**Pedestrian high-lift pallet stacker**

**Who and why**
- Small warehouses and shop stockrooms that store pallets several levels high, but have no room or licensed driver for a ride-on truck. The operator walks with it.

**Load and lift**
- 1,600 kg at a 600 mm load centre.
- Fork heights: 1,600 kg to 2.5 m, 1,000 kg to 3.7 m, 600 kg to 4.9 m.
- Under a 2.6 m ceiling the forks still reach 1.4 m.
- Laden lifting at 0.1 m/s or more.

**Fits**
- EUR pallet 800 x 1,200, entered from the 800 side: two openings 227.5 wide and 100 high, beside a 145 centre block.
- Doors 1,000 wide and 2,600 high.
- Length up to 2,200 mm, handle upright.
- Truck up to 1,300 kg, for a 3 t goods lift with its load.

**Driving**
- 5 km/h laden; starts laden on a 4% ramp.
- Dry indoor floors with dips of 4 mm in a metre; must not lose grip there.

**Energy**
- 24 V lithium-ion, charged from any 230 V socket within 8 hours.
- One charge: 100 full loads to 2.5 m and 5 km of travel.

**Operator and safety**
- ISO 3691-1; ISO 22915 stacking stability, 3.5% sideways tilt.
- The handle bears a 400 N push.
- The truck backs away from an operator caught between handle and wall.
- A place for papers and small tools, 5 kg.

**Business**
- 1,000 a year.
- Build cost up to €8,000.
- We are a steel fabricator with a small machine shop. Tooling for the whole truck: €400,000 at most.

## Design

**What the brief asks of the structure**

The payload weighs 15.7 kN. With a truck of about 1,130 kg, 26.8 kN stands on the floor. I estimate 8.8 kN on the rear wheels, which leaves 9 kN for each front support. Three cases govern: full load low down, a light load high up on a tilted floor, and a laden start in a dip.

**1. Legs inside the pallet's openings**

- A counterbalanced truck fails on weight. The load's moment is 1,600 kg x 0.75 m = 1,200 kg·m about a front axle 150 mm behind the forks. Even with all 1,300 kg at the tail, 0.9 m behind that axle, the truck gives 1,170.
- Legs outside an 800 mm pallet, each 100 wide with 20 of clearance, make 1,040 mm, too wide for the door.
- So the legs run under the forks. Forks 185 wide measure 565 over both, 589 over the heel plates, which leaves 5.5 mm to each outer block. Lowered, they are 88 high.

**2. Solid legs against sideways tipping**

The openings limit the load wheels' track to 380 mm. Each leg is a 100 x 55 S355 bar between two 20 mm plates. At the mast's foot it sees 9 kN x 932 mm / 62,400 mm³ = 134 MPa. Strength would allow less steel, but stiffness decides: a raised load leans as the legs twist. A 55 mm thick tie under the mast makes them bend together.

**3. Three mast stages and a free lift**

With two stages, 4.9 m needs a stroke of 2,406 mm. In a mast as tall as the door, the guide rollers start only 2,386 apart, so they would pass each other. Three stages go higher with 1,820 mm, and leave rollers 288 mm apart at full height.

A middle cylinder first lifts the forks 1,760 mm by chains, from a stroke of 880. Without it the mast would grow from the start. Two side cylinders then raise the stages by 1,820 each. The forks reach 88 + 1,760 + 3,640 = 5,488 mm.

| Lift | Plungers | Force at 160 bar | Twice the payload | Fork speed |
|---|---|---|---|---|
| Free | one of 60 mm | 45.2 kN | 31.4 kN | 0.124 m/s |
| Main | two of 40 mm | 40.2 kN | 31.4 kN | 0.139 m/s |

The rest lifts the steel, which asks about 7.3 kN more of the main lift, 38.7 in all. Friction comes on top; the relief valve opens only at 185 bar, or 46.5 kN. One 3.2 kW pump feeds both; the larger plunger area needs less pressure and moves first.

**4. Rails built for one roller size**

All twelve rollers are 77.7 mm and run in a 78.7 gap. The fixed rails are mast channel. Each moving rail is welded from three strips, which our own saws and laser cut; its tracks are milled after welding, because the heat pulls them. A shim behind each roller takes up the frames' scatter in width.

**5. Carriage and forks**

The plate is 40 mm thick. Its rollers stand 364 apart and take 15.7 kN x 672 / 364 = 29 kN as a pair. Each fork is a 6 mm channel with two 12 x 35 bars inside, and heel plates at its root: 7.85 kN x 600 / 39,000 mm³ = 120 MPa. The carriage plate starts 6 mm above the fork's lower edge, so the weld itself sees about 150.

**6. Drive wheel on one side, sprung castor on the other**

One central rear wheel would give no width at the back. The drive wheel and the castor stand 495 apart. A rigid castor would take the load off the drive wheel in a dip, so its seat swings 8 mm, twice the floor's dip. The spring presses with 4.0 to 4.7 kN. The drive wheel therefore keeps about 8.8 - 4.7 = 4.1 kN between the stops. More travel would let a high load lean further.

**7. Traction and hand steering**

A 1.2 kW motor gives 3.3 Nm. Through 29.9:1 at 92% that is 90 Nm, or 783 N at the 230 mm wheel. Rolling at 2% takes 536 N. A start on 4% takes 2,730 kg x 9.81 x 0.06 = 1,610 N, against 2,348 N at peak. That needs 2.7 kN on the wheel at a friction of 0.6.

The cost aim rules out power steering: the tiller turns the whole drive unit on a 260 mm ball ring. It also leads to one pump for both lifts and one controller for both motors.

**8. A tiller that takes the push**

The arm is hollow A356. Inside the plastic head stands a 4 mm steel spine. As a bare strip 44 wide it would see 400 N x 144 mm / 117 mm³ = 490 MPa, above yield. Two ribs bring it to about 70 MPa at the screws in its foot. A red button on top moves 4 mm when it meets the operator's body, and the truck reverses.

**9. Battery**

Eight 205 Ah cells hold 5.2 kWh. A hundred lifts of 19 s at 4.6 kW take 2.4 kWh, and 5 km about 1 kWh. At 35 A a full charge takes 205 / 35 = 5.9 hours.

**Making it at 1,000 a year**

- **Plate parts, S355:** laser cut, with the 30 and 40 mm plates cut by plasma. Holes for pins are reamed after welding where two must line up.
- **Most ties, pads and bars:** sawn from bar, with square ends and drilled or tapped holes.
- **Stubs, pins and pulleys:** turned. The pulleys' treads are induction hardened against the chain plates.
- **Fork tips:** drawn over a punch.
- **Tiller arm:** gravity die cast round a sand core. The core makes it hollow, with 5.5 mm walls and 2.5° of draft.
- **Covers, PP, and head, PA6-GF30:** injection moulded, 2 to 4 mm thick. The double-curved motor cover would take many welds in sheet steel; this is where the tooling money goes.
- **Keypad:** pressed silicone.
- **Finish:** powder coat on the large weldments, zinc on most small steel parts, blackening on axles, pins and pulleys.

**Bought**

Cylinders, mast rollers, leaf chains, wheels, ball ring, gearbox, motors, brake, power pack, controller, charger, cells, sensors and fasteners.

**Cables and hoses**

- The drive unit's leads leave through a bush on the steering axis and are gripped again on the frame, so that ±90° only twists them.
- The tiller cable hangs in a loop at the hinge.
- The free-lift hose runs over a sheave on the middle stage.
- Battery current passes a 300 A fuse, the battery plug, the isolator with the red knob and a contactor.

**Assembly**

1. Weld and coat the chassis, mast stages and carriage.
2. Fit the bogies to the legs.
3. Shim and press on the rollers; slide the stages together from below and the carriage in from above; add cylinders, head and chains.
4. Stand the mast on the legs and bolt it to the front bulkhead.
5. Draw up the castor's spring with its long stop bolt, then fit pins and castor.
6. Offer up the gearbox from below; add spacer, steering plate and motor from above.
7. Fit battery, power pack and electrics, then tiller and covers.

For service, the stop bolt lets the castor's spring down again. The bogies' pivots have threads for a puller, and the battery lifts out by two eyes once the charger and the cables above it are out of the way.

**Check against the brief**

| Target | Verdict |
|---|---|
| 1,600 kg at 600 | Lift force met, about 38.7 kN of 46.5; static stress in legs and forks about 150 MPa at most, under half of yield; fatigue life of the forks' root welds and of the roller tracks to be worked out; rest of the mast to be tested |
| Fork heights | Reach met, 5,488 mm; the ratings of 2.5, 3.7 and 4.9 m depend on the tilt test |
| 3.5% tilt | To be tested at 2.5, 3.7 and 4.9 m; estimate more than the 3.6 to 3.8% of 3.0, 4.2 and 5.5 m |
| 1.4 m under 2.6 m | Met: the backrest is then at 2,372 |
| Lift speed | Met, 0.124 m/s at the slowest |
| EUR pallet | Met: 589 wide between blocks 600 apart, 88 high in a 100 opening |
| Door | Met: 826 wide over the lashing bolts, 2,322 high |
| Length | Met, 1,940 |
| Mass | Specified at 1,130 kg, as the parts add up, of 1,300 allowed; 2,730 with its load in the 3 t lift; to be weighed |
| Speed, ramp | Speed met: 4,140 rpm through 29.9:1 gives 6 km/h, for 5 asked. Ramp: 2,348 N covers the 1,610; the drive wheel's load with the forks downhill is still to be worked out |
| Grip in dips | To be tested; estimate 4.1 kN on the drive wheel against the 2.7 needed |
| Charge and range | Met by calculation, 5.9 h and 3.4 of 5.2 kWh |
| 400 N on the handle | Spine met; shells, arm, hinge and steering plate to be tested |
| Backing away, ISO 3691-1 | To be tested |
| Papers and tools | Trays and holder provided; 5 kg to be tested |
| Build cost, tooling | Not costed; parts, labour and tools must be priced against €8,000 and €400,000 before release; served by hand steering, shared pump and controller |

**Weak spots**

- The mast reaches 3.0, 4.2 and 5.5 m, but with the three loads the tilt margin is thin there: 3.6 to 3.8% by estimate, against 3.5. The controller therefore stops them at the brief's own 2.5, 3.7 and 4.9 m, which gives up the taller racks.
- The carriage rollers press on their tracks at about 820 MPa by estimate, near what S355 bears for long. The tracks' life must be calculated before release; if it falls short, the inner rails need flanges of a harder steel.
- Dips deeper than 8 mm cost grip, and a high load leans toward the castor until its stop takes over. Before release the laden truck must pass the tilt test to both sides at each limit, toward the castor with the seat on its stop; if it fails there, the seat's travel must shrink and the dip test be repeated.

design.py (build123d, millimetres) builds the pieces and their assembly, and ends with product, the parts list, where each made piece names the folder of its shop programs. Its other words: bodies: what moves as one, the first standing still; joins: how the copies of a body hold; joints: a tree, each at 0 in the pose drawn; stops: copies that meet at the end of a range; loops: pins that close a linkage; couples: gears, screws, belts and cables; rolls: how it runs on the floor; springs: their two ends; cables: drawn only; order: each copy with the way it comes from, and how far; show: about six seconds of the product at work; along: threaded on before the wire is fixed; in_place: wound, tied or threaded where it sits; carries: the load of its use; yearly: how many are made in a year; spec: the ratings, loads, sizes and flows of such a product; drives: what moves each axis; tools: tool points with their payload; unit: two parts of one bought reducer or screw. Part 1 of 6:

FILE: design.py
"""Pedestrian high-lift pallet stacker: 1600 kg at 600, three-stage mast, 24 V lithium-ion battery.

x runs rearward from the fork face, y across (the operator's left is negative), z up from the floor.
"""

import functools
import math
from bisect import bisect
from itertools import accumulate

from build123d import *


SIDES = (-1, 1)
UP, DOWN, REAR, FRONT, RIGHT, LEFT = (0, 0, 1), (0, 0, -1), (1, 0, 0), (-1, 0, 0), (0, 1, 0), (0, -1, 0)
CLEAR = {3: 3.4, 4: 4.5, 5: 5.5, 6: 6.6, 8: 9, 10: 11, 12: 13.5, 14: 14.5, 16: 17.5, 20: 21}
PITCH = {3: 0.5, 4: 0.7, 5: 0.8, 6: 1, 8: 1.25, 10: 1.5, 12: 1.75, 14: 2, 16: 2, 20: 2.5}
PRESS, PILOT_PLAY = 0.03, 0.02
CLINCH_HOLE = {5: 6.4, 6: 8.7}
SLEEVE_HOLE, SLEEVE_FLANGE = {6: 8.5, 8: 10.5}, 1  # a flanged sleeve takes each cover screw's load off the plastic
HOSE_D, SIGNAL_D, POWER_D = 12, 4, 12  # DN6 hose, four-core signal lead, 50 mm2 cable
P_CLIP_REACH, P_CLIP_T, P_CLIP_W = {HOSE_D: 17, SIGNAL_D: 13}, 1.6, 12  # from screw to loop

# Chassis
HALF_WIDTH, GROUND, PLATE, PLATE_BEND = 400, 30, 8, 15
BAY_HALF = HALF_WIDTH - PLATE
BODY_TOP = 822
WALL_TOE_X, WALL_FRONT_X, WALL_REAR_X, WALL_SLOT = 117, 170, 459.5, (452, 660)
FRONT_BULKHEAD_X, FRONT_T, REAR_BULKHEAD_X = 230, 10, 454
BAY_X = FRONT_BULKHEAD_X + FRONT_T
PANEL_X = REAR_BULKHEAD_X + PLATE
PILLAR_X, PILLAR_ROUND = 512, 40
BULKHEAD_PATH = [(PILLAR_X, PLATE / 2 - HALF_WIDTH), (REAR_BULKHEAD_X + PLATE / 2, PLATE / 2 - HALF_WIDTH), (REAR_BULKHEAD_X + PLATE / 2, HALF_WIDTH - PLATE / 2), (PILLAR_X, HALF_WIDTH - PLATE / 2)]
TAIL_X, SKIRT_ROUND = 790, 180
SKIRT_PATH = [(PILLAR_X, HALF_WIDTH - PLATE / 2), (TAIL_X - PLATE / 2, HALF_WIDTH - PLATE / 2), (TAIL_X - PLATE / 2, PLATE / 2 - HALF_WIDTH), (PILLAR_X, PLATE / 2 - HALF_WIDTH)]
DECK_TOP, DECK_T, DECK_EDGE = 345, 20, 12
DECK_Z = DECK_TOP - DECK_T
FLOOR_T = 10
STAY_AT, WALL_PLUG_AT, WALL_PLUG_D, LASHING_AT, PILLAR_SCREW_AT = (190, 657), (320, 115), 30, (492, 180), (500, 335)
STAY_TUBE = (16, 3)
HOSE_WAY_Y, HOSE_Z, HOSE_HOLE_D = 362, 170, 30
MAST_WAY_Z = 720
MAST_WAYS = [(s * 350, MAST_WAY_Z) for s in SIDES]  # height encoder lead and free-lift hose
CABLE_WAYS, CABLE_WAY_D = [(-8, 690), (135, 600), (290, 745)], 70
COVER_TAB, COVER_TAB_Y, COVER_TAB_HOLE = (36, 30, 6), 366, 20
COVER_POSTS, COVER_POST_D = [(-50, 570), (340, 560)], 16

# Legs and load wheels
FORK_Y, LEG_TOP, LEG_SIDE_T = 190, 78, 20
LEG_CORE_W, LEG_CORE_H, LEG_CORE_X = 100, 55, -575
LEG_TIE_X, LEG_TIE_W, LEG_TIE_HOLE = 50, 160, 40
LEG_HALF = LEG_CORE_W / 2 + LEG_SIDE_T
LOAD_WHEEL_D, LOAD_WHEEL_W, WHEEL_PITCH, BOGIE_X = 85, 80, 90, -717
AXLE_Z, AXLE_D = LOAD_WHEEL_D / 2, 20
BOGIE_T, BOGIE_H, BOGIE_Y, BOGIE_TAIL, BOGIE_STOP_D, BOGIE_PLAY = 8, 46, 45, 113, 12, 8
PIVOT_L, PIVOT_GROOVE = LEG_SIDE_T + BOGIE_T + 1, (16, 9)  # diameter and width
BOGIE_SWING = round(math.degrees(math.asin(BOGIE_PLAY / BOGIE_TAIL)), 2)
BEARING_6204, AXLE_SEAT, AXLE_PIN = (20, 47, 14), 19.98, (4, 40)  # g6, since the outer rings turn
WHEEL_SPACER = (28, 3.5)  # tube between the inner rings

# Castor
CASTOR_AT, CASTOR_D, CASTOR_W, CASTOR_TRAIL, CASTOR_TOP = (610, 280), 140, 54, 30, 185
CASTOR_PLATE, CASTOR_HOLES = (135, 110), (105, 80)
CASTOR_SHIM = 2  # chosen from 0 to 4, so that the truck stands level as its tyres wear
CASTOR_SEAT_Z = CASTOR_TOP + CASTOR_SHIM

# The castor's seat swings across the truck. A preloaded spring holds it down on its stop bolt, and gives way when the drive wheel
# runs into a dip; the pedestal ends its travel, so that the truck can't lean further under a raised load
SEAT_T, SEAT_REACH, SEAT_TAIL, SEAT_EAR = 25, 240, 20, (30, 50)  # an ear's width and length
SEAT_TOP = CASTOR_SEAT_Z + SEAT_T
SEAT_PIVOT = (CASTOR_AT[0], CASTOR_AT[1] - SEAT_REACH, CASTOR_SEAT_Z + SEAT_T / 2)
SEAT_WELL_D, SEAT_FLOOR, SEAT_HOLE, SEAT_GAP = 42, 5, 25, 9
SEAT_LUG_T, SEAT_LUG_W, SEAT_LUG_EYE, SEAT_PLAY, SEAT_PIN_L = 15, 100, 22, 0.5, 45
SEAT_LUG_X = CASTOR_PLATE[0] / 2 + SEAT_PLAY + 1  # past the flange of its bush
PEDESTAL_D, PEDESTAL_EDGE, PEDESTAL_SPIGOT, PEDESTAL_HOLE, PEDESTAL_THREAD = 63, 1, (40, 14), 40.5, 24
PEDESTAL_Z = SEAT_TOP + SEAT_GAP
PEDESTAL_L = DECK_Z - PEDESTAL_Z
SEAT_STOP = (SEAT_REACH + PEDESTAL_D / 2 - PEDESTAL_EDGE, SEAT_T / 2 + SEAT_GAP)  # the pedestal's outer rim, from the pivot
SEAT_SWING = round(math.degrees(math.atan2(SEAT_STOP[1], SEAT_STOP[0]) - math.asin(SEAT_T / 2 / math.hypot(*SEAT_STOP))), 2)
SPRING_WIRE, SPRING_D, SPRING_COILS, SPRING_FREE, SPRING_L = 12, 90, 5, 158, DECK_Z - SEAT_TOP
CASTOR_SPACER, CASTOR_WASHER, CASTOR_BOLT_L = (20, 3.5), (13, 37, 3), 80  # the bolt is long enough to draw up the free spring
CASTOR_SPACER_Z = SEAT_TOP - SEAT_FLOOR

# Mast rails
ROLLER_D, ROLLER_PLAY, ROLLER_ROOM, STAGGER = 77.7, 1, 36, 18
RAIL_GAP = ROLLER_D + ROLLER_PLAY
OUTER_Y, OUTER_W, OUTER_DEEP, OUTER_WALL, OUTER_BACK = 318, 45, 110, 16, 200
OUTER_X = OUTER_BACK - OUTER_DEEP / 2
MIDDLE_X, INNER_X = OUTER_X - STAGGER, OUTER_X - 2 * STAGGER
WEB_T, FLANGE_T, FLANGE_W, TRACK_SKIM, FLANGE_LAND = 10, 15, 70, 1, 20
WEB_W = RAIL_GAP - 2 * TRACK_SKIM
MIDDLE_Y = OUTER_Y - OUTER_WALL - ROLLER_ROOM - WEB_T / 2
INNER_Y = MIDDLE_Y - ROLLER_ROOM - WEB_T
MIDDLE_BACK, INNER_BACK = MIDDLE_X + WEB_W / 2 + FLANGE_T, INNER_X + WEB_W / 2 + FLANGE_T
RAIL_Z, OUTER_TOP, MIDDLE_TOP, INNER_TOP = 82, 2275, 2280, 2315
LOW_ROLLER_Z, TOP_ROLLER_Z, ROLLER_NOTCH = 124, 2232, 88
STUB_SPIGOT, STUB_COLLAR, STUB_JOURNAL = (25, WEB_T), (48, 6), (40, 20)  # diameter and length
# the welded frames are measured, and a shim of 0 to 2 behind each roller sets their side play to 0.3
ROLLER_SHIM = (40.2, 50, 1)
ROLLER_SEAT = STUB_COLLAR[1] + ROLLER_SHIM[2]
STAGE_STROKE, FREE_STROKE = 1820, 880
RAIL_CLIP_X, RAIL_CLIP_ZS = 190, (1000, 1340, 1680)

# Mast ties
TIE_H = 100
OUTER_TIE_Z, OUTER_TIE_T, OUTER_PAD = (LEG_TOP, MAST_WAY_Z - TIE_H / 2), 15, (15, 30)
UPPER_TIE, UPPER_TIE_WAY = (770, 140), 40
OUTER_PAD_Y = OUTER_Y - OUTER_W / 2
LOWER_BOLTS, UPPER_BOLTS, LOWER_BOLT_Z = (480, 44), (720, 92), 136  # pitches across and up
MAST_BOLTS = [(s * wide / 2, z + k * high / 2) for (wide, high), z in ((LOWER_BOLTS, LOWER_BOLT_Z), (UPPER_BOLTS, MAST_WAY_Z)) for s in SIDES for k in SIDES]
MIDDLE_TIE_Z, MIDDLE_TIE_T, MIDDLE_PAD, MIDDLE_PAD_Y = (100, 1100, 1990), 10, (22, 22), 246  # these ties pass between the inner lugs and the fixed ties
INNER_TIE_Z, INNER_TIE_T, INNER_TIE_L = (RAIL_Z, 720, 2200), 12, 420
TOP_CHEEK_T, TOP_TIE_X, TOP_TIE_T, ANCHOR_TIE_Z, ANCHOR_TIE_BACK = 15, 215, 10, 2040, 280
TOP_TIE_H, CHEEK_CLIP_X, CHEEK_CLIP_ZS = 90, 250, (1965, 2005)
TOP_CHEEK_Y = OUTER_Y - 8 - TOP_CHEEK_T / 2
TOP_TIE_HALF = TOP_CHEEK_Y - TOP_CHEEK_T / 2
LUG_T, INNER_LUG_Z, CARRIAGE_LUG_Z = 20, 230, 150
FOOT_BEAM_T, COLLAR_Z = 25, INNER_TIE_Z[1] + TIE_H

# End stops of carriage and inner stage, which meet this far beyond their strokes when the chains go slack
OVERRUN = 6
CARRIAGE_STOP, CARRIAGE_STOP_YS, CARRIAGE_STOP_Z, SHOULDER_X = (15, 50, 356), (-130, -60, 60, 130), INNER_TIE_Z[2] + TIE_H / 2, INNER_BACK - 5
SHOULDER_Z = CARRIAGE_STOP_Z - CARRIAGE_STOP[1] / 2 - 2 * FREE_STROKE - OVERRUN
STAGE_STOP, STAGE_STOP_Y, STAGE_STOP_Z = (20, 30, 40), 130, RAIL_Z + TIE_H

# Mast head, pulleys and chains
HEAD_T, HEAD_BACK, HEAD_BAR = 30, 309, (20, 70, 460)
HEAD_FOOT, HEAD_SCREW_Z = (25, 40, 115), (2185, 2258)
PULLEY_X, PULLEY_Z, CHAIN_R, CHAIN_T = 223, 2215, 37, 12
PULLEY_D, PULLEY_W, PULLEY_GROOVE = 78, 36, 29
PULLEY_CORNER = 1.5  # the radius on each side of the hardened tread
CHAIN_Y, FREE_CHAIN_Y = 195, 68
KEEPER, KEEPER_GAP = (8, 60), 2  # the pin over each chain
KEEPER_R = CHAIN_R + CHAIN_T / 2 + KEEPER_GAP
# the hose sheave stands askew, to find room between the inner stage and the head bar
SHEAVE_AT, SHEAVE_SKEW, SHEAVE_TREAD, SHEAVE_D, SHEAVE_W, SHEAVE_GROOVE, SHEAVE_HUB, SHEAVE_BORE = (224, 0, 2190), 25, 150, 170, 20, 13, 50, 25.2
HEIGHT_ENCODER_AT, HEIGHT_ENCODER, HEIGHT_ENCODER_HOLES = (248, -130), (50, 56, 64), 72
HANGER_T, HANGER_Y = 10, 24
HEAD_SCREW_Y = CHAIN_Y + HANGER_Y + (HANGER_T + HEAD_FOOT[1]) / 2  # each foot is welded to the outer hanger, its gusset
PIN_D, BUSH_D, CLIP_GROOVE, CLIP_T = 25, 28, 23.9, 1.2  # DIN 471 groove
ANCHOR_H = 80
CROSSHEAD, CROSSHEAD_Z = (60, 98, 100), 1115
CROSSHEAD_TOP = CROSSHEAD_Z + CROSSHEAD[2]
FREE_PULLEY_Z = CROSSHEAD_TOP - KEEPER_R
CHAIN_GUARD_T, CHAIN_GUARD_W, CHAIN_GUARD_HALF, CHAIN_GUARD_DROP, CHAIN_GUARD_SCREWS = 4, 80, 90, 25, 60
CHAIN_GUARD_PATH = [(-CHAIN_GUARD_HALF, -CHAIN_GUARD_DROP), (-CHAIN_GUARD_HALF, CHAIN_GUARD_T / 2), (CHAIN_GUARD_HALF, CHAIN_GUARD_T / 2), (CHAIN_GUARD_HALF, -CHAIN_GUARD_DROP)]

# Cylinders
CYLINDER_Y, CYLINDER_Z, BARREL_TOP, BARREL_D, PLUNGER_D = 352, 270, 2235, 55, 40
CYLINDER_FOOT_T = 20
FREE_BARREL_D, FREE_PLUNGER_D, FREE_BARREL_TOP, FREE_PORT_Z = 75, 60, 1095, 155
STRAP_Z, STRAP_H, STRAP_T, STRAP_BEND, STRAP_SCREW = 1732, 70, 4, 5, (46, 20)
BARREL_CLAMP_W = 12
STRAP_HALF = BARREL_D / 2 + 0.5 + STRAP_T / 2
STRAP_REACH = CYLINDER_Y - OUTER_Y + STRAP_HALF
STRAP_PATH = [(-OUTER_DEEP / 2, STRAP_T / 2), (-STRAP_HALF, STRAP_T / 2), (-STRAP_HALF, STRAP_REACH), (STRAP_HALF, STRAP_REACH), (STRAP_HALF, STRAP_T / 2), (OUTER_DEEP / 2, STRAP_T / 2)]
SHIELD_Z, SHIELD_H, SHIELD_T, SHIELD_POST_L, SHIELD_POST_X, SHIELD_POST_Z = 285, 1420, 1.5, 65, 111, (340, 1650)
SHIELD_PATH = [(101, 8), (101, SHIELD_POST_L + SHIELD_T / 2), (179, SHIELD_POST_L + SHIELD_T / 2), (179, 8)]

# Mast guard: clear sheet, screwed on along all four edges
GUARD_Z, GUARD_TOP, GUARD_T, GUARD_HOLE = 850, 1990, 6, 10
GUARD_RAIL, GUARD_RAIL_L, GUARD_BAR, GUARD_SCREW_Y = (25, 20, 2), 1030, (10, 40), 308
GUARD_X = OUTER_BACK + GUARD_RAIL[0]
GUARD_BAR_SCREW_Y, GUARD_BAR_SCREW_Z = 150, (880, 1970)
GUARD_SCREW_Z = [GUARD_Z + GUARD_RAIL_L / 2 + k * 470 for k in (-1, 0, 1)]

# Carriage and forks: 565 over the forks suits the 800 x 1200 EUR pallet
CARRIAGE_T, CARRIAGE_HALF, CARRIAGE_LOW, CARRIAGE_SHOULDER, CARRIAGE_TOP, CARRIAGE_NECK = 40, 390, 38, 375, 545, 262
CHEEK_T, CARRIAGE_ROLLER_Z = 20, (148, 512)
CARRIAGE_STUD, CARRIAGE_STUD_AT = (25, 30), (365, 75)
CHEEK_Y = INNER_Y - WEB_T / 2 - ROLLER_ROOM - CHEEK_T / 2
FORK_L, FORK_W, FORK_H, FORK_TOP, FORK_T, FORK_BEND = 1150, 185, 56, 88, 6, 8
FORK_PATH = [(FORK_T / 2 - FORK_W / 2, -FORK_H), (FORK_T / 2 - FORK_W / 2, -FORK_T / 2), (FORK_W / 2 - FORK_T / 2, -FORK_T / 2), (FORK_W / 2 - FORK_T / 2, -FORK_H)]
TIP_L, TIP_NOSE, TIP_H = 250, 50, 36
WINDOW_X, WINDOW_L, WINDOW_W = -688, 254, 116
FORK_BAR, HEEL_L, HEEL_T = (12, 35, 860), 215, 12
HEEL_LEAD, HEEL_NOSE = 45, 1.5  # the ramp that leads a pallet's block past each heel plate
BACKREST_TOP, BACKREST_HALF, BACKREST_BAR, BACKREST_BEND, BACKREST_X = 1060, 225, (10, 30), 50, 20
SLAT, SLAT_PITCH = (20, 6), 110

# Drive unit, about the steering axis
STEER_X, STEER_Y = 622, -215
DRIVE_D, DRIVE_W, WHEEL_PCD = 230, 75, 80
DRIVE_Z = DRIVE_D / 2
GEAR_CENTRES, HELICAL_RATIO, BEVEL_RATIO = 72, 4.6, 6.5  # 69:15 and 39:6 teeth
RING_Z, RING_D, RING_RACE, RING_BORE, RING_PILOT = 297, 260, 212, 160, 220
OUTER_PCD, INNER_PCD = 240, 182
SPACER_D, SPACER_H = 208, 32
STEER_PLATE_Z, STEER_PLATE_T, STEER_PLATE_R = DECK_Z + SPACER_H, 10, 108
STEER_TOP = STEER_PLATE_Z + STEER_PLATE_T
TONGUE_HALF, TONGUE_REACH, STEER_STOP_D, STEER_STOP_R, STEER_STOP_HOLE = 30, 147, 20, 128, 12.2
STEER_STOPS = [(STEER_X - TONGUE_HALF - STEER_STOP_D / 2, STEER_Y + s * STEER_STOP_R) for s in SIDES]
MOTOR_D, MOTOR_TOP, MOTOR_PILOT, MOTOR_SEAT_D, MOTOR_EAR_T = 150, 610, 110, 124, 12
MOTOR_EAR_ANGLES, CAP_POST_ANGLES, CAP_POST_R = (60, 120, 240, 300), (45, 180, 315), 97
BRAKE_D, BRAKE_H, BRAKE_PCD, ENCODER_D, ENCODER_H = 104, 62, 88, 50, 30
PHASE_STUDS = {name: (-62, 20 * k) for k, name in enumerate("UVW", -1)}
# The loom leaves the drive unit through a bush on the steering axis, and is gripped again by a bush on the frame: its twist lies between them.
LOOM = {"U": (-3, -9.5, 9), "V": (-9, 0, 9), "W": (-3, 9.5, 9), "encoder": (3, 0, 4), "tiller": (11, 0, 4), "brake": (8, 8, 4), "sensor": (8, -8, 3)}  # place in the bush, diameter
LOOM_BUSH_D, LOOM_FLATS, LOOM_BUSH_TAIL, LOOM_T, LOOM_RIM, LOOM_POST_Y, LOOM_POST_L, LOOM_AT = 36, 32, 5, 3, 24, 33, 70, (489, -95, 795)
LOOM_PLATE_Z = MOTOR_TOP + BRAKE_H + LOOM_POST_L
MOTOR_LEADS, TIE_BAND, TIE_BAND_Z = {"tiller": 0, "sensor": -30}, (1.2, 7.6), 500  # the angles at which these leads climb the motor

# Tiller: s up the arm and u rearward, from the hinge
HINGE_X, HINGE_Z, HINGE_D, TILT = 742, 418, 16, 90
LUG_Y, HINGE_LUG_T, FORK_SLOT = 14.5, 10, 42
ARM_STOP_R, ARM_STOP_ANGLE, ARM_STOP_D = 32, 30, 12
ARM_STOP = (ARM_STOP_R * math.sin(math.radians(ARM_STOP_ANGLE)), -ARM_STOP_R * math.cos(math.radians(ARM_STOP_ANGLE)))
GAS_LOW, GAS_HIGH, GAS_PIN_D = (-22, 15), (280, 13), 8
GAS_L = math.dist(GAS_LOW, GAS_HIGH)
HINGE_L, MAGNET_H, SENSOR_POST_L, SENSOR_BRACKET_T, SENSOR_D, SENSOR_H, SENSOR_HOLES = 65, 5, 16, 4, 28, 7, 38
ARM_WALL, ARM_L, ARM_BOSS_H, ARM_FOOT_S = 5.5, 690, 11, 45
ARM_HEEL, CHEEK_MID = (36, 27), 27  # the heel's reach below and behind the hinge, and the middle of a cheek
# s, half width, front, rear, fullness (rear, front), widest line
ARM_ROWS = [(ARM_FOOT_S, 32, -7, 37, (4, 4), 15), (150, 31, -6, 38, (3.5, 3.5), 16), (280, 30, -6, 38, (3, 3), 15), (427, 30, -15, 26, (3, 3), 5), (545, 30, -35, 5, (3, 3), -14),
            (595, 40, -49, 3, (3, 2.6), -15), (640, 86, -72, 14, (3.5, 2.2), -4), (675, 130, -90, 24, (4, 2), 5), (ARM_L, 143, -96, 27, (4, 2), 8)]
NECK_U, NECK_D, NECK_GROMMET = -6, 18, 16

# Tiller head: h up from the arm's end and w rearward, from the shells' parting
HEAD_U, HEAD_LEAN, SHELL_WALL, SHELL_TOP = 8, 7, 2.5, 212
CREASE_R, ROOT_R, FLOOR_R = 1.5, 1.2, 1  # where pod and grips meet the column, at the roots of bosses, and at the floors of wings and sockets
COLUMN_ROWS = [(-20, 45, 50, 19), (60, 42, 45, 25), (140, 38, 37, 32), (230, 35, 36, 36)]  # h, half width, depth in front, depth behind
POD_ROWS, POD_TOP, POD_SLOPE = [(-20, 64, 104, 15), (85, 54, 88, 15)], 68, 22
GRIP_D, GRIP_BEND, GRIP_PATH = 28, 36, [(149, 15), (143, 98), (112, 136), (30, 136), (-20, 112)]
GRIP_SCREWS = [(h, s * y) for h, y in ((146, 56), (70, 136)) for s in SIDES]
THROTTLE_H, THROTTLE_TURN, THROTTLE_D, WING_Y, BELLY_H, BELLY_TRAVEL = 182, 30, 8, 41, 207, 4
SOCKET_DEEP, SOCKET_TAPER, SOCKET_TIGHT, WING_WALL, WING_L, WING_BOSS = 6, 5, 0.08, 2, 40, 10.6
WING_ROWS = [(0, 12, 27, 15), (16, 12.5, 25.5, 13), (WING_L, 13, 21.5, 8.5)]  # outward, centre ahead of the shaft, half length, half width
FRAME_T, FRAME_W, FRAME_AT, FRAME_H, FRAME_FOOT = 4, 44, 12, 204, 72
RIB_T, RIB_DEEP, RIB_KNEE, RIB_H = 3, 8, 34, 155
FRAME_SCREW_U, FRAME_SCREW_Y, SHELL_SCREW_H, UNIT_SCREW_H = -35, 12, (60, 125), 170
TILLER_BOARD, TILLER_BOARD_H, TILLER_BOARD_HOLES, TILLER_BOARD_POST, BOARD_T = (116, 48), 94, (108, 34), 25, 1.6
KEY_H, KEY_PITCH, KEY_D, KEYPAD = 118, 22, 13, (44, 44, 7.5)
DISPLAY, DISPLAY_AT, DISPLAY_HOLE, DISPLAY_STEM = (30, 50, 6), 74, 16.5, 14

# Covers
SHUT_OFF = 3.5  # the lean of faces on which a mould's halves shut
CAP_R, CAP_Z, CAP_TOP, CAP_ROUND, CAP_WALL, CAP_HOLE, CAP_SLOT = 155, 349, 465, 45, 3, 86, 69
HOOD_X, HOOD_WALL, HOOD_HALF, HOOD_DEEP, HOOD_TOP, HOOD_SLOPE = PANEL_X + 1, 4, 399, 85, 851, 4
BULGE_ROWS = [(440, 124, 268), (527, 123, 263), (610, 120, 250), (696, 116, 228), (780, 111, 198), (885, 105, 156)]  # z, half width, depth
BULGE_TOP, BULGE_SLOPE = 869, 13
FLANK_RIB_ZS, FLANK_RIB = (790, 803, 816), (60, 8, 1.5)  # length, root and relief; they taper to leave the mould
APRON_ROWS, APRON_Y, APRON_TOP, APRON_SLOPE = [(325, 210, 314), (435, 202, 300)], 172, 382, 3
ARCH_HALF, ARCH_TOP, HOOD_EDGE_LEAN = 160, 468, 0.8
SHELF_T, SHELF_HALF, SHELF_SCREW_Y, SHELF_SCREW_AT, ISOLATOR_Y, ISOLATOR_AT = 3, 364, 350, 28, 10, 29
SHELF_DEEP, ISOLATOR_SCREWS, ISOLATOR_SINK = 49, 60, 9.4
KEY_SWITCH_Y, KEY_SWITCH_AT, KEY_SWITCH_HOLE, KEY_SWITCH_WAY = 170, 29, 16.5, 26
LEAD_Y, LEAD_AT, LEAD_WAY, LEAD_HOLE = 90, 29, 30, 38
MAT_AT, MAT_SCREWS = 32, (50, 115)
LID_HALF, LID_H, LID_WALL, LID_CROWN, LID_FRONT = 398, 42, 3.5, 1000, 237
LID_X, LID_L = (LID_FRONT + PANEL_X) / 2, PANEL_X - LID_FRONT
TRAYS, TRAY_L, TRAY_FLOOR = [(-180, 270), (170, 290)], 176, 16  # y and width
LID_SCREWS = [(x, s * COVER_TAB_Y) for x in (BAY_X + COVER_TAB_HOLE, REAR_BULKHEAD_X - COVER_TAB_HOLE) for s in SIDES]
HOLDER_T, HOLDER_W, HOLDER_SCREW = 3, 200, (388, 70)
HOLDER_PATH = [(372, HOLDER_T / 2), (436, HOLDER_T / 2), (380, 104), (392, 126)]

# Battery, power pack and electrics
BATTERY_AT, CELL, CELLS, CELL_POLES, POLE_H = (353, -78), (174, 54, 200), 8, 123, 6
LINER_T, SHEET_CORNER, PAD_RISE, END_PAD, SIDE_PAD = 1, 3, 190, (12, 8), (4, 3)  # the pads' thickness, free and squeezed
CELL_PITCH = CELL[1] + LINER_T
STACK_L = CELLS * CELL_PITCH - LINER_T
FLOOR_TOP = LEG_TOP + FLOOR_T
CASE_T, CASE_END_T, CASE_H, CASE_FLANGE, CASE_FOOT, CASE_SCREW_X = 2, 3, 233, 24, 44, 60
CASE_HALF, CASE_END = CELL[0] / 2 + SIDE_PAD[1], STACK_L / 2 + END_PAD[1]
CASE_W = 2 * (CASE_HALF + CASE_T + 2)
CASE_SCREW_Y, CASE_FOOT_Y, CASE_DOWEL = CASE_END + CASE_FLANGE - 9, CASE_END + CASE_FOOT - 9, (8, 20)
CASE_PATH = [(-CASE_HALF - CASE_T / 2, CASE_H), (-CASE_HALF - CASE_T / 2, CASE_T / 2), (0, CASE_T / 2)]
CASE_END_PATH = [(CASE_FOOT, CASE_END_T / 2), (CASE_END_T / 2, CASE_END_T / 2), (CASE_END_T / 2, CASE_H - CASE_END_T / 2), (CASE_FLANGE, CASE_H - CASE_END_T / 2)]
CELL_YS = [BATTERY_AT[1] + (k - (CELLS - 1) / 2) * CELL_PITCH for k in range(CELLS)]
CELL_Z = FLOOR_TOP + CASE_T + LINER_T
POLE_Z, LINK_T = CELL_Z + CELL[2] + POLE_H, 3
BMS_X, BMS_HOLES, BMS_STUDS, BMS_H, LUG_OFFSET, LID_WAY = -30, 150, 100, 28, 16, 26
BATTERY_SOCKET, BATTERY_PLUG, BATTERY_PINS = (44, 70, 20), (40, 66, 55), 36
BATTERY_POLES = [(BATTERY_AT[0] + CELL_POLES / 2, CELL_YS[k]) for k in (0, -1)]
PACK_AT, PACK_BLOCK, PACK_HOLES, PACK_TIES = (265, 460), (130, 130, 80), 70, (106, 106)  # y and z on the rear bulkhead
PORT_YS, PORT_Z, VALVE_AT = (-45, 0, 45), 22, (-22, -18)  # on the block's front face
BAY_HOSE_CLIPS = [(y, PACK_AT[1] + PORT_Z + P_CLIP_REACH[HOSE_D]) for y in (-60, -240)]
BAY_LEAD_CLIP = (CABLE_WAYS[0][0], MAST_WAY_Z - P_CLIP_REACH[SIGNAL_D])
# 8.5 l of oil, of which the cylinders draw 7.1; the notch in its plan lets a hose by
TANK_PLAN, TANK_H, TANK_WALL, FILLER_AT = [(62, -65), (62, 121), (-99, 121), (-99, 33), (-133, 33), (-133, -65)], 326, 4, (-50, 93)
CONTROLLER_AT, CONTROLLER, CONTROLLER_HOLES = (88, 455), (260, 150, 56), (242, 130)
CONTROLLER_POLES = {"U": -95, "V": -67, "W": -39, "B-": 28, "P": 47, "M+": 66, "B+": 88, "plug": 106}
CONTACTOR_AT, CONTACTOR_HOLES = (190, 700), 90
CHARGER_AT, CHARGER, CHARGER_HOLES = (STEER_Y, 660), (240, 180, 75), (220, 160)  # its screws pass on both sides of the motor
GLAND_AT, EARTH_AT = (34, 672), (-75, 640)  # the gland by its depth in the bay and its height
FUSE_AT, FUSE_HOLES, FUSE_STUDS, FUSE_H = (-50, -167), 56, 60, 36  # on the battery's lid
FUSE_BLOCK_AT, FUSE_BLOCK, FUSE_BLOCK_HOLES = (175, 764), (50, 28, 28), 66
HORN_AT = (320, 385)
PANEL_BOARD, PANEL_BOARD_AT, PANEL_BOARD_HOLES, PANEL_BOARD_POST = (120, 90), (284, 630), (110, 80), 10
PANEL_PLUGS = {"supply": (-38, 34), "key": (-38, 21), "tiller": (-13, 34), "bay": (15, 34), "height": (40, 34), "charger": (40, 18), "controller": (-30, -34), "horn": (2, -34), "contactor": (30, -34)}
TILLER_PLUGS = {"arm": (-44, 0), "display": (-32, 0), "control": (-20, 0)}


def sin(angle):
    return math.sin(math.radians(angle))


def cos(angle):
    return math.cos(math.radians(angle))


def tan(angle):
    return math.tan(math.radians(angle))


def polar(r, angles, centre=(0, 0)):
    return [(centre[0] + r * cos(a), centre[1] + r * sin(a)) for a in angles]


def corners(size, centre=(0, 0)):
    return [(centre[0] + i * size[0] / 2, centre[1] + j * size[1] / 2) for i in SIDES for j in SIDES]


def pair(pitch, centre=(0, 0)):
    return [(centre[0] + i * pitch / 2, centre[1]) for i in SIDES]


def outline(*points):
    """A closed outline through corners (x, y), or (x, y, radius) where they are rounded."""
    with BuildSketch() as sketch:
        Polygon(*[p[:2] for p in points], align=None)
        for p in points:
            if len(p) > 2:
                fillet(sketch.vertices().sort_by_distance((p[0], p[1], 0))[0], p[2])
    return sketch.sketch


def both_sides(*half, about="y"):
    """The outline of which these corners are one half."""
    flipped = [((-p[0], p[1]) if about == "y" else (p[0], -p[1])) + p[2:] for p in reversed(half)]
    return outline(*half, *flipped)


def folded(path, t, r):
    """The section of a sheet t thick whose middle follows the path, with inside radius r at its bends."""
    ways = [(Vector(b) - Vector(a)).normalized() for a, b in zip(path, path[1:])]
    faces = []
    for side in SIDES:
        points = []
        for p, a, b in zip(path, [ways[0], *ways], [*ways, ways[-1]]):
            q = Vector(p) + Vector(-a.Y - b.Y, a.X + b.X) * (side * t / 2 / (1 + a.dot(b)))
            turn = a.cross(b).Z * side
            points.append((q.X, q.Y) + ((r if turn > 0 else r + t,) if abs(turn) > 1e-6 else ()))
        faces.append(points)
    return outline(*faces[0], *reversed(faces[1]))


def holes(d, spots):
    """Round holes in the open sketch."""
    with Locations(*spots):
        Circle(d / 2, mode=Mode.SUBTRACT)


def rounds(d, length, spots, way=UP, mode=Mode.ADD):
    """Round bosses in the open part, from these spots along the way."""
    with Locations(*[toward(spot, way) for spot in spots]):
        Cylinder(d / 2, length, align=(Align.CENTER, Align.CENTER, Align.MIN), mode=mode)


def bores(d, length, spots, way=UP):
    rounds(d, length, spots, way, Mode.SUBTRACT)


def tapped(m, depth, spots, way):
    """Blind threads in the open part, with their tap drill three pitches deeper."""
    bores(m, depth, spots, way)
    bores(round(m - PITCH[m], 1), depth + 3 * PITCH[m], spots, way)


def block(x, y, z, mode=Mode.ADD):
    """A box in the open part, between these pairs of coordinates."""
    with Locations((min(x), min(y), min(z))):
        Box(abs(x[1] - x[0]), abs(y[1] - y[0]), abs(z[1] - z[0]), align=Align.MIN, mode=mode)


def turned(*points, mode=Mode.ADD):
    """The outline (radius, z) revolved about Z in the open part."""
    revolve(Plane.XZ * outline(*points), Axis.Z, mode=mode)


def about(size):
    return (-size / 2, size / 2)


def toward(spot, way, x=None):
    """The place at a spot whose Z points along the way."""
    return Location(Plane(origin=spot, z_dir=way, x_dir=x or ((0, 1, 0) if abs(Vector(way).X) > 0.9 else (1, 0, 0))))


def lengthwise(y, x=0, z=0):
    """The place of a plate drawn in (x, z)."""
    return toward((x, y, z), LEFT)


def crosswise(x, y=0, z=0):
    """The place of a plate drawn in (y, z); its thickness runs rearward."""
    return toward((x, y, z), REAR)


def section(x, y, half, z0, z1, n, mid, slope, halved=False):
    """A full, rounded outline across X about y, from z0 to z1 and widest at mid; both halves lean in by the slope, their draft."""
    edges = []
    for high, power in zip((z1 - mid,) if halved else (z1 - mid, z0 - mid), n):
        lean = slope * abs(high)
        turns = [k * math.pi / 400 for k in range(401)]
        rise = [abs(math.sin(t)) ** (2 / power) if 0 < k < 400 else 0 for k, t in enumerate(turns)]
        fine = [Vector(x, y + (half - lean * r) * math.copysign(abs(math.cos(t)) ** (2 / power), math.cos(t)), mid + high * r) for t, r in zip(turns, rise)]
        run = [0, *accumulate((b - a).length for a, b in zip(fine, fine[1:]))]
        spots = [(bisect(run, s := run[-1] * k / 12) - 1, s) for k in range(1, 12)]
        points = [fine[0], *(fine[i] + (fine[i + 1] - fine[i]) * ((s - run[i]) / (run[i + 1] - run[i])) for i, s in spots), fine[-1]]
        ways = [Vector(0, -lean, way * high).normalized() * (run[-1] / 12) for way in (1, -1)]
        edges.append(Edge.make_spline(points, ways, parameters=list(range(13)), scale=False))
    return Wire(edges + [Edge.make_line((x, y - half, mid), (x, y + half, mid))] * halved)


def even(rows, count):
    """Rows at even steps, on curves that pass through the given ones without overshoot."""
    steps = [math.hypot(b[0] - a[0], max(abs(v - u) for u, v in zip(a[1:4], b[1:4]))) for a, b in zip(rows, rows[1:])]
    rates = [[(v - u) / h for u, v in zip(a, b)] for a, b, h in zip(rows, rows[1:], steps)]
    slopes = [rates[0], *([2 * p * q / (p + q) if p * q > 0 else 0 for p, q in zip(a, b)] for a, b in zip(rates, rates[1:])), rates[-1]]
    out = []
    for i in range(count):
        s, k = i * sum(steps) / (count - 1), 0
        while k < len(steps) - 1 and s > steps[k]:
            s, k = s - steps[k], k + 1
        t, h = s / steps[k], steps[k]
        out.append([(1 + 2 * t) * (1 - t) ** 2 * a + t * (1 - t) ** 2 * h * p + t * t * (3 - 2 * t) * b + t * t * (t - 1) * h * q for a, b, p, q in zip(rows[k], rows[k + 1], slopes[k], slopes[k + 1])])
    return out


def sloped(top, slope):
    """The plane that cuts X at top and falls by the slope toward +Z; its own X runs down the slope."""
    return Plane(origin=(top, 0, 0), x_dir=(-sin(slope), 0, cos(slope)), z_dir=(cos(slope), 0, sin(slope)))


def half_pod(rows, y, n, top, slope, edge, inset):
    """Half a body along X through rows (x, half width, depth), bulging toward +Z, with a sloped top and a rounded edge; it reaches 2 behind Z = 0."""
    roof = sloped(top, slope).offset(-inset)
    with BuildPart() as pod:
        add(Solid.make_loft([section(x, y, half - inset, -2, deep - inset, (n, n), -2, tan(2), halved=True) for x, half, deep in rows]))
        split(bisect_by=roof, keep=Keep.BOTTOM)
        rim = pod.faces().filter_by(GeomType.PLANE).sort_by(Axis(roof.origin, roof.z_dir))[-1]
        fillet(rim.edges().sort_by(SortBy.LENGTH)[-1], edge - inset)
    return pod.part


# ---------------------------------------------------------------- chassis


def make_side_wall():
    with BuildPart() as wall:
        with BuildSketch():
            add(outline((WALL_TOE_X, GROUND, 6), (WALL_REAR_X, GROUND), (WALL_REAR_X, WALL_SLOT[1]), (*WALL_SLOT, 4), (WALL_SLOT[0], BODY_TOP), (330, BODY_TOP, 600), (FRONT_BULKHEAD_X - 2, BODY_TOP - 9, 3), (FRONT_BULKHEAD_X - 2, 783, 4),
                        (WALL_FRONT_X, 771, 6), (WALL_FRONT_X, 197, 40), (WALL_TOE_X, 115, 25)))
            holes(CLEAR[8], [STAY_AT])
            holes(WALL_PLUG_D, [WALL_PLUG_AT])
        extrude(amount=PLATE / 2, both=True)
    return wall.part


def make_front_bulkhead():
    with BuildPart() as plate:
        with BuildSketch():
            add(both_sides((FORK_Y - LEG_HALF - 0.5, GROUND), (FORK_Y - LEG_HALF - 0.5, LEG_TOP), (FORK_Y + LEG_HALF + 0.5, LEG_TOP), (FORK_Y + LEG_HALF + 0.5, GROUND), (BAY_HALF, GROUND), (BAY_HALF, BODY_TOP)))
            holes(CLEAR[12], MAST_BOLTS)
            holes(HOSE_HOLE_D, [*pair(2 * HOSE_WAY_Y, (0, HOSE_Z)), *MAST_WAYS])
            holes(5, [*BAY_HOSE_CLIPS, BAY_LEAD_CLIP])
        extrude(amount=FRONT_T)
    return plate.part


def make_rear_bulkhead():
    """Its two flanges are the rounded pillars; the electrics screw to its web. A hole lets the driver through to each screw of the front bulkhead."""
    with BuildPart() as plate:
        extrude(Pos(0, 0, GROUND) * folded(BULKHEAD_PATH, PLATE, PLATE_BEND), amount=BODY_TOP - GROUND)
        fillet(plate.edges().filter_by(Axis.Y).group_by(Axis.X)[-1].group_by(Axis.Z)[-1], PILLAR_ROUND - 1)
        web = {CABLE_WAY_D: CABLE_WAYS, WALL_PLUG_D: [*MAST_BOLTS, *BAY_HOSE_CLIPS], CLEAR[10]: pair(PACK_HOLES, PACK_AT), CLEAR[6]: corners(CHARGER_HOLES, CHARGER_AT), 3: corners(PANEL_BOARD_HOLES, PANEL_BOARD_AT),
               6: [*corners(CONTROLLER_HOLES, CONTROLLER_AT), HORN_AT], 5: [*pair(CONTACTOR_HOLES, CONTACTOR_AT), *pair(FUSE_BLOCK_HOLES, FUSE_BLOCK_AT), EARTH_AT]}
        for d, spots in web.items():
            bores(d, PLATE, [(REAR_BULKHEAD_X, y, z) for y, z in spots], REAR)
        for d, (x, z) in ((CLEAR[16], LASHING_AT), (6, PILLAR_SCREW_AT)):
            bores(d, 2 * HALF_WIDTH, [(x, -HALF_WIDTH, z)], RIGHT)
    return plate.part


CASE_DOWELS = [(BATTERY_AT[0], BATTERY_AT[1] + s * CASE_FOOT_Y) for s in SIDES]


def make_bay_floor():
    with BuildPart() as floor:
        with BuildSketch():
            add(both_sides((BAY_X, BAY_HALF), (REAR_BULKHEAD_X, BAY_HALF), about="x"))
            holes(8, corners((2 * CASE_SCREW_X, 2 * CASE_FOOT_Y), BATTERY_AT))
            holes(CASE_DOWEL[0] - 0.02, CASE_DOWELS)
        extrude(amount=FLOOR_T)
    return floor.part


def make_skirt():
    with BuildPart() as skirt:
        extrude(folded(SKIRT_PATH, PLATE, SKIRT_ROUND - PLATE), amount=DECK_Z - GROUND)
    return skirt.part


def make_deck():
    """Carries the ball ring in a bored seat, and the castor's pedestal; its rim is rounded over."""
    with BuildPart() as deck:
        extrude(both_sides((PANEL_X, HALF_WIDTH), (TAIL_X, HALF_WIDTH, SKIRT_ROUND), about="x"), amount=DECK_T)
        fillet([e for e in deck.edges().group_by(Axis.Z)[-1] if e.center().X > PANEL_X + 1], DECK_EDGE)
        for s in SIDES:
            notch = outline((PANEL_X, s * (BAY_HALF - PLATE_BEND - 2)), (PANEL_X + PLATE_BEND + 2, s * BAY_HALF), (PILLAR_X, s * BAY_HALF), (PILLAR_X, s * HALF_WIDTH), (PANEL_X, s * HALF_WIDTH))
            extrude(notch, amount=DECK_T, dir=UP, mode=Mode.SUBTRACT)
        bores(RING_PILOT, DECK_T, [(STEER_X, STEER_Y)])
        bores(CLEAR[8], DECK_T, polar(OUTER_PCD / 2, range(0, 360, 45), (STEER_X, STEER_Y)))
        bores(STEER_STOP_HOLE, DECK_T, STEER_STOPS)
        bores(PEDESTAL_HOLE, DECK_T, [CASTOR_AT])
    return deck.part


def flat_bar(w, h, length):
    """Sawn flat: w along X, h along Y, from z = 0."""
    with BuildPart() as bar:
        block(about(w), about(h), (0, length))
    return bar.part


def box_tube(w, h, wall, length):
    with BuildPart() as tube:
        with BuildSketch():
            RectangleRounded(w, h, 1.5 * wall)
            RectangleRounded(w - 2 * wall, h - 2 * wall, 0.5 * wall, mode=Mode.SUBTRACT)
        extrude(amount=length)
    return tube.part


def make_castor_pedestal():
    """Guides the spring, takes the stop bolt and stops the seat. Its spigot is welded from above, which leaves the spring a flat face under the deck."""
    r, spigot, top = PEDESTAL_D / 2, PEDESTAL_SPIGOT[0] / 2, PEDESTAL_L + PEDESTAL_SPIGOT[1]
    with BuildPart() as pedestal:
        turned((0, 0), (r - PEDESTAL_EDGE, 0), (r, PEDESTAL_EDGE), (r, PEDESTAL_L), (spigot, PEDESTAL_L), (spigot, top - 1), (spigot - 1, top), (0, top))
        turned((0, 0), (6, 0), (6, PEDESTAL_THREAD), (CLEAR[12] / 2, PEDESTAL_THREAD + 0.5), (CLEAR[12] / 2, top), (0, top), mode=Mode.SUBTRACT)
    return pedestal.part


def make_castor_seat():
    """A swing arm with a pin in each ear. The stop bolt's head lies in the well over the castor, and its washer bears on the well's floor."""
    half, tail = CASTOR_PLATE[0] / 2, -SEAT_REACH - SEAT_TAIL
    with BuildPart() as seat:
        with BuildSketch():
            add(both_sides((half, CASTOR_PLATE[1] / 2, 12), (half, tail, 3), (half - SEAT_EAR[0], tail, 3), (half - SEAT_EAR[0], tail + SEAT_EAR[1], 15)))
            holes(10, corners(CASTOR_HOLES))
            holes(SEAT_HOLE, [(0, 0)])
        extrude(amount=SEAT_T)
        bores(SEAT_WELL_D, SEAT_T - SEAT_FLOOR, [(0, 0)])
        bores(HINGE_D - 0.02, 2 * half, [(-half, -SEAT_REACH, SEAT_T / 2)], REAR)
    return seat.part


def make_castor_lug():
    """Hangs under the deck; drawn in (y, z) about the seat's pivot."""
    with BuildPart() as lug:
        with BuildSketch():
            add(both_sides((SEAT_LUG_W / 2, DECK_Z - SEAT_PIVOT[2]), (SEAT_LUG_EYE, -SEAT_LUG_EYE, 18)))
            holes(HINGE_D + 2, [(0, 0)])
        extrude(amount=SEAT_LUG_T / 2, both=True)
    return lug.part


def make_castor_spring():
    """Compression spring with closed and ground ends, at its fitted length."""
    return ring(SPRING_D - 2 * SPRING_WIRE, SPRING_D, SPRING_L)


def make_castor_spacer():
    """The stop bolt is tightened on it: it sets the spring's preload and the seat's travel."""
    d, wall = CASTOR_SPACER
    return ring(d - 2 * wall, d, PEDESTAL_Z - CASTOR_SPACER_Z)


def make_castor_shim():
    with BuildPart() as shim:
        with BuildSketch():
            RectangleRounded(*CASTOR_PLATE, 12)
            holes(CLEAR[10], corners(CASTOR_HOLES))
        extrude(amount=CASTOR_SHIM)
    return shim.part


def make_steering_stop():
    with BuildPart() as pin:
        turned((0, -18), (5.5, -18), (6, -17.5), (6, 0), (STEER_STOP_D / 2, 0), (STEER_STOP_D / 2, 20), (STEER_STOP_D / 2 - 1, 21), (0, 21))
    return pin.part


def make_cover_tab():
    with BuildPart() as tab:
        with BuildSketch():
            add(both_sides((0, COVER_TAB[1] / 2), (COVER_TAB[0], COVER_TAB[1] / 2, 10), about="x"))
            holes(6, [(COVER_TAB_HOLE, 0)])
        extrude(amount=COVER_TAB[2])
    return tab.part


COVER_POST_L = HOOD_X + HOOD_DEEP - HOOD_WALL - PANEL_X


def make_cover_post():
    with BuildPart() as post:
        rounds(COVER_POST_D, COVER_POST_L, [(0, 0)])
        tapped(8, 16, [(0, 0, COVER_POST_L)], DOWN)
    return post.part


def shelf_spot(at, under):
    """(x, z) of a point under the cover's top shelf."""
    return (HOOD_X + at * cos(HOOD_SLOPE) - under * sin(HOOD_SLOPE), HOOD_TOP - at * sin(HOOD_SLOPE) - under * cos(HOOD_SLOPE))


SHELF_DOWN = (-sin(HOOD_SLOPE), 0, -cos(HOOD_SLOPE))
SHELF_PATH = [(PANEL_X + SHELF_T / 2, 792), (PANEL_X + SHELF_T / 2, HOOD_TOP - (SHELF_T / 2 - 1) * tan(HOOD_SLOPE) - (HOOD_WALL + SHELF_T / 2) / cos(HOOD_SLOPE)), shelf_spot(SHELF_DEEP, HOOD_WALL + SHELF_T / 2)]


ISOLATOR_SCREW_YS = [ISOLATOR_Y + s * ISOLATOR_SCREWS / 2 for s in SIDES]

def make_shelf_bracket():
    """Holds the top of the motor cover, the emergency isolator, the key switch and the charging plug; drawn in (x, z)."""
    down = (SHELF_DOWN[0], SHELF_DOWN[2], 0)
    with BuildPart() as bracket:
        extrude(folded(SHELF_PATH, SHELF_T, SHELF_T), amount=SHELF_HALF, both=True)
        for d, at, ys in ((CLINCH_HOLE[6], SHELF_SCREW_AT, (-SHELF_SCREW_Y, SHELF_SCREW_Y)), (14, ISOLATOR_AT, (ISOLATOR_Y,)), (LEAD_WAY - 0.5, LEAD_AT, (LEAD_Y,)),
                          (KEY_SWITCH_HOLE, KEY_SWITCH_AT, (KEY_SWITCH_Y,))):
            bores(d, 10, [(*shelf_spot(at, 0), -y) for y in ys], down)
        with Locations(*[toward((*shelf_spot(ISOLATOR_AT, HOOD_WALL), -y), -Vector(down)) for y in ISOLATOR_SCREW_YS]):
            CounterSinkHole(CLEAR[4] / 2, ISOLATOR_SINK / 2, SHELF_T + 1, 90)
    return bracket.part


def loom_seat(turn=0):
    """The hole for a loom bush; its flats keep the bush from turning."""
    with BuildSketch() as seat:
        Circle(LOOM_BUSH_D / 2)
        Rectangle(LOOM_BUSH_D + 1, LOOM_FLATS, turn, mode=Mode.INTERSECT)
    return seat.sketch


def make_loom_bracket():
    """Holds the loom's fixed bush; drawn in (x, z) about it."""
    with BuildPart() as bracket:
        with BuildSketch():
            add(both_sides((PANEL_X + SHELF_T - LOOM_AT[0], LOOM_RIM), (PILLAR_X - LOOM_AT[0], LOOM_RIM, 20), about="x"))
            add(loom_seat(90), mode=Mode.SUBTRACT)
        extrude(amount=LOOM_T)
    return bracket.part


def make_mast_stay():
    with BuildPart() as stay:
        with BuildSketch():
            Circle(STAY_TUBE[0] / 2)
            Circle(STAY_TUBE[0] / 2 - STAY_TUBE[1], mode=Mode.SUBTRACT)
        extrude(amount=BAY_HALF - OUTER_Y)
    return stay.part


# ---------------------------------------------------------------- legs and bogies


def make_leg_side():
    """Its belly is the skid that rides over a pallet's bottom board."""
    with BuildPart() as side:
        with BuildSketch():
            add(outline((REAR_BULKHEAD_X, GROUND), (REAR_BULKHEAD_X, LEG_TOP), (-800, LEG_TOP, 20), (-850, 55, 8), (-850, 40, 6), (-770, GROUND - 5), (-600, 13, 200), (-535, 15, 20), (-512, GROUND, 15)))
            holes(AXLE_D, [(BOGIE_X, AXLE_Z)])
            holes(BOGIE_STOP_D - 0.02, [(BOGIE_X + BOGIE_TAIL, AXLE_Z)])
        extrude(amount=LEG_SIDE_T / 2, both=True)
        bores(8, LEG_TOP - AXLE_Z, [(BOGIE_X, LEG_TOP, 0)], LEFT)
    return side.part


def make_leg_core():
    return flat_bar(LEG_CORE_W, LEG_CORE_H, REAR_BULKHEAD_X - LEG_CORE_X)


def make_leg_tie():
    """Joins the legs under the mast, so that they bend as one and the raised load can't roll the truck. The free-lift cylinder's screw dips into its hole."""
    with BuildPart() as tie:
        block((0, LEG_TIE_W), about(2 * (FORK_Y - LEG_HALF)), (-LEG_CORE_H, 0))
        bores(LEG_TIE_HOLE, LEG_CORE_H, [(INNER_X - LEG_TIE_X, 0, 0)], DOWN)
    return tie.part


def make_bogie_plate():
    """The fork in its tail limits the rocking on the stop pin, and slides off it when the wheels are changed. A spring pin keeps each axle."""
    with BuildPart() as plate:
        with BuildSketch():
            add(both_sides((-WHEEL_PITCH / 2 - BOGIE_H / 2, BOGIE_H / 2, 22), (BOGIE_TAIL + 10, BOGIE_H / 2, 4), about="x"))
            with Locations((BOGIE_TAIL + 12, 0)):
                RectangleRounded(60, BOGIE_STOP_D + 2 * BOGIE_PLAY, 10, mode=Mode.SUBTRACT)
            holes(AXLE_D, [(0, 0), *pair(WHEEL_PITCH)])
        extrude(amount=BOGIE_T / 2, both=True)
        bores(AXLE_PIN[0], BOGIE_H, pair(WHEEL_PITCH, (0, BOGIE_H / 2)), LEFT)
    return plate.part


def plain_pin(d, length, lead=1):
    with BuildPart() as pin:
        turned((0, 0), (d / 2 - lead / 2, 0), (d / 2, lead), (d / 2, length - lead), (d / 2 - lead / 2, length), (0, length))
    return pin.part


AXLE_L = 2 * BOGIE_Y + BOGIE_T


def make_wheel_axle():
    """A sliding fit in bearings and plates."""
    with BuildPart() as axle:
        add(plain_pin(AXLE_SEAT, AXLE_L))
        bores(AXLE_PIN[0], AXLE_D, [(0, AXLE_D / 2, z) for z in (BOGIE_T / 2, AXLE_L - BOGIE_T / 2)], LEFT)
    return axle.part


WHEEL_SPACER_L = LOAD_WHEEL_W - 2 * BEARING_6204[2]


def make_wheel_spacer():
    d, wall = WHEEL_SPACER
    return ring(d - 2 * wall, d, WHEEL_SPACER_L, -WHEEL_SPACER_L / 2)


PIVOT_GROOVE_Z = [(LEG_SIDE_T + s * PIVOT_GROOVE[1]) / 2 for s in SIDES]


def make_bogie_pivot():
    """Its nose runs in the bogie plate. A set screw in its groove keeps it; a puller in its thread draws it, to change the wheels."""
    r, neck, (low, high) = (AXLE_D - 0.06) / 2, PIVOT_GROOVE[0] / 2, PIVOT_GROOVE_Z
    with BuildPart() as pin:
        turned((0, 0), (r - 0.5, 0), (r, 0.5), (r, low), (neck, low), (neck, high), (r, high), (r, PIVOT_L - 0.5), (r - 0.5, PIVOT_L), (0, PIVOT_L))
        tapped(6, 10, [(0, 0, 0)], UP)
    return pin.part


# ---------------------------------------------------------------- mast


def make_left_rail():
    """Fixed channel: X rearward, Y inward from its back. Its tracks are milled to the rollers' gap; the front flange stops under the top roller."""
    top, x = OUTER_TOP - RAIL_Z, OUTER_DEEP / 2
    with BuildPart() as rail:
        extrude(both_sides((x, 0), (x, OUTER_W), (RAIL_GAP / 2, OUTER_W), (RAIL_GAP / 2, OUTER_WALL)), amount=top, dir=UP)
        block((-x, 0), (OUTER_WALL, OUTER_W), (top - ROLLER_NOTCH, top), Mode.SUBTRACT)
        bores(STUB_SPIGOT[0], OUTER_WALL, [(-STAGGER, 0, TOP_ROLLER_Z - RAIL_Z)], RIGHT)
        bores(6, OUTER_WALL, [(SHIELD_POST_X - OUTER_X, 0, z - RAIL_Z) for z in SHIELD_POST_Z], RIGHT)
        tapped(6, 12, [(u, 0, z - RAIL_Z) for u, z in STRAP_SCREWS], RIGHT)
        tapped(5, 10, [(RAIL_CLIP_X - OUTER_X, 0, z - RAIL_Z) for z in RAIL_CLIP_ZS], RIGHT)
        tapped(8, 16, [(STAY_AT[0] - OUTER_X, 0, STAY_AT[1] - RAIL_Z)], RIGHT)
        tapped(6, 14, [(x, OUTER_Y - GUARD_SCREW_Y, z - RAIL_Z) for z in GUARD_SCREW_Z], FRONT)
    return rail.part


def make_right_rail():
    with BuildPart() as rail:
        add(mirror(make_left_rail(), Plane.YZ, mode=Mode.PRIVATE))
    return rail.part


STRAP_SCREWS = corners((2 * STRAP_SCREW[0], 2 * STRAP_SCREW[1]), (0, STRAP_Z + STRAP_H / 2))


def rail_web(top, stubs):
    """Web of a moving rail, drawn in (x, z) about its foot."""
    with BuildPart() as web:
        with BuildSketch():
            Rectangle(WEB_W, top - RAIL_Z, align=(Align.CENTER, Align.MIN))
            holes(STUB_SPIGOT[0] + 0.2, [(x, z - RAIL_Z) for x, z in stubs])
        extrude(amount=WEB_T / 2, both=True)
    return web.part


def make_middle_web():
    return rail_web(MIDDLE_TOP, [(STAGGER, LOW_ROLLER_Z), (-STAGGER, TOP_ROLLER_Z)])


def make_inner_web():
    return rail_web(INNER_TOP, [(STAGGER, LOW_ROLLER_Z)])


def rail_flange(top, face, notch=None, screws=()):
    """Flange of a right-hand moving rail: X outward, Y up, its two tracks toward face x Z. It is notched beside the roller at its "foot" or "head"."""
    w, t, length = FLANGE_W / 2, WEB_T / 2, top - RAIL_Z
    foot = [(t, 0), (t, ROLLER_NOTCH, 3), (w, ROLLER_NOTCH)] if notch == "foot" else [(w, 0)]
    head = [(-t, length), (-t, length - ROLLER_NOTCH - 4, 3), (-w, length - ROLLER_NOTCH - 4)] if notch == "head" else [(-w, length)]
    with BuildPart() as flange:
        with BuildSketch():
            add(outline((-w, 0), *foot, (w, length), *head))
            for z in screws:
                holes(12, [(HEAD_SCREW_Y - MIDDLE_Y, z - RAIL_Z)])
        extrude(amount=FLANGE_T / 2, both=True)
        for s in SIDES:
            block((s * FLANGE_LAND / 2, s * w), (0, length), (face * FLANGE_T / 2, face * (FLANGE_T / 2 - TRACK_SKIM)), Mode.SUBTRACT)
    return flange.part


def other_hand(plate):
    with BuildPart() as twin:
        add(mirror(plate, Plane.XY, mode=Mode.PRIVATE))
    return twin.part


def make_middle_front_flange():
    return rail_flange(MIDDLE_TOP, 1, "head")


def make_left_middle_front_flange():
    return other_hand(make_middle_front_flange())


def make_middle_rear_flange():
    return rail_flange(MIDDLE_TOP, -1, "foot", HEAD_SCREW_Z)


def make_left_middle_rear_flange():
    return other_hand(make_middle_rear_flange())


def make_inner_front_flange():
    return rail_flange(INNER_TOP, 1)


def make_inner_rear_flange():
    return rail_flange(INNER_TOP, -1, "foot")


def make_left_inner_rear_flange():
    return other_hand(make_inner_rear_flange())


def make_roller_stub():
    """Spigot for the weld, collar, and the journal that the roller is pressed on."""
    (spigot, deep), (collar, high), (journal, long) = STUB_SPIGOT, STUB_COLLAR, STUB_JOURNAL
    r = (journal + PRESS) / 2
    with BuildPart() as stub:
        turned((0, 1 - deep), (spigot / 2 - 0.6, 1 - deep), (spigot / 2 - 0.1, 1.5 - deep), (spigot / 2 - 0.1, 0), (collar / 2, 0), (collar / 2, high), (r, high), (r, high + long - 1.5), (r - 0.5, high + long), (0, high + long))
    return stub.part


def make_outer_pad():
    return flat_bar(*OUTER_PAD, TIE_H)


def make_outer_tie():
    half = OUTER_PAD_Y + OUTER_PAD[1] / 2 + 6
    with BuildPart() as tie:
        block((0, OUTER_TIE_T), about(2 * half), (0, TIE_H))
        bores(12, OUTER_TIE_T, [(0, y, z - OUTER_TIE_Z[0]) for y, z in MAST_BOLTS[:4]], REAR)
    return tie.part


def make_upper_tie():
    """Takes the mast's pull out to the side walls; drawn in (y, z)."""
    with BuildPart() as tie:
        with BuildSketch():
            with Locations((0, MAST_WAY_Z)):
                RectangleRounded(*UPPER_TIE, 8)
            holes(12, MAST_BOLTS[4:])
            holes(UPPER_TIE_WAY, MAST_WAYS)
        extrude(amount=OUTER_TIE_T)
    return tie.part
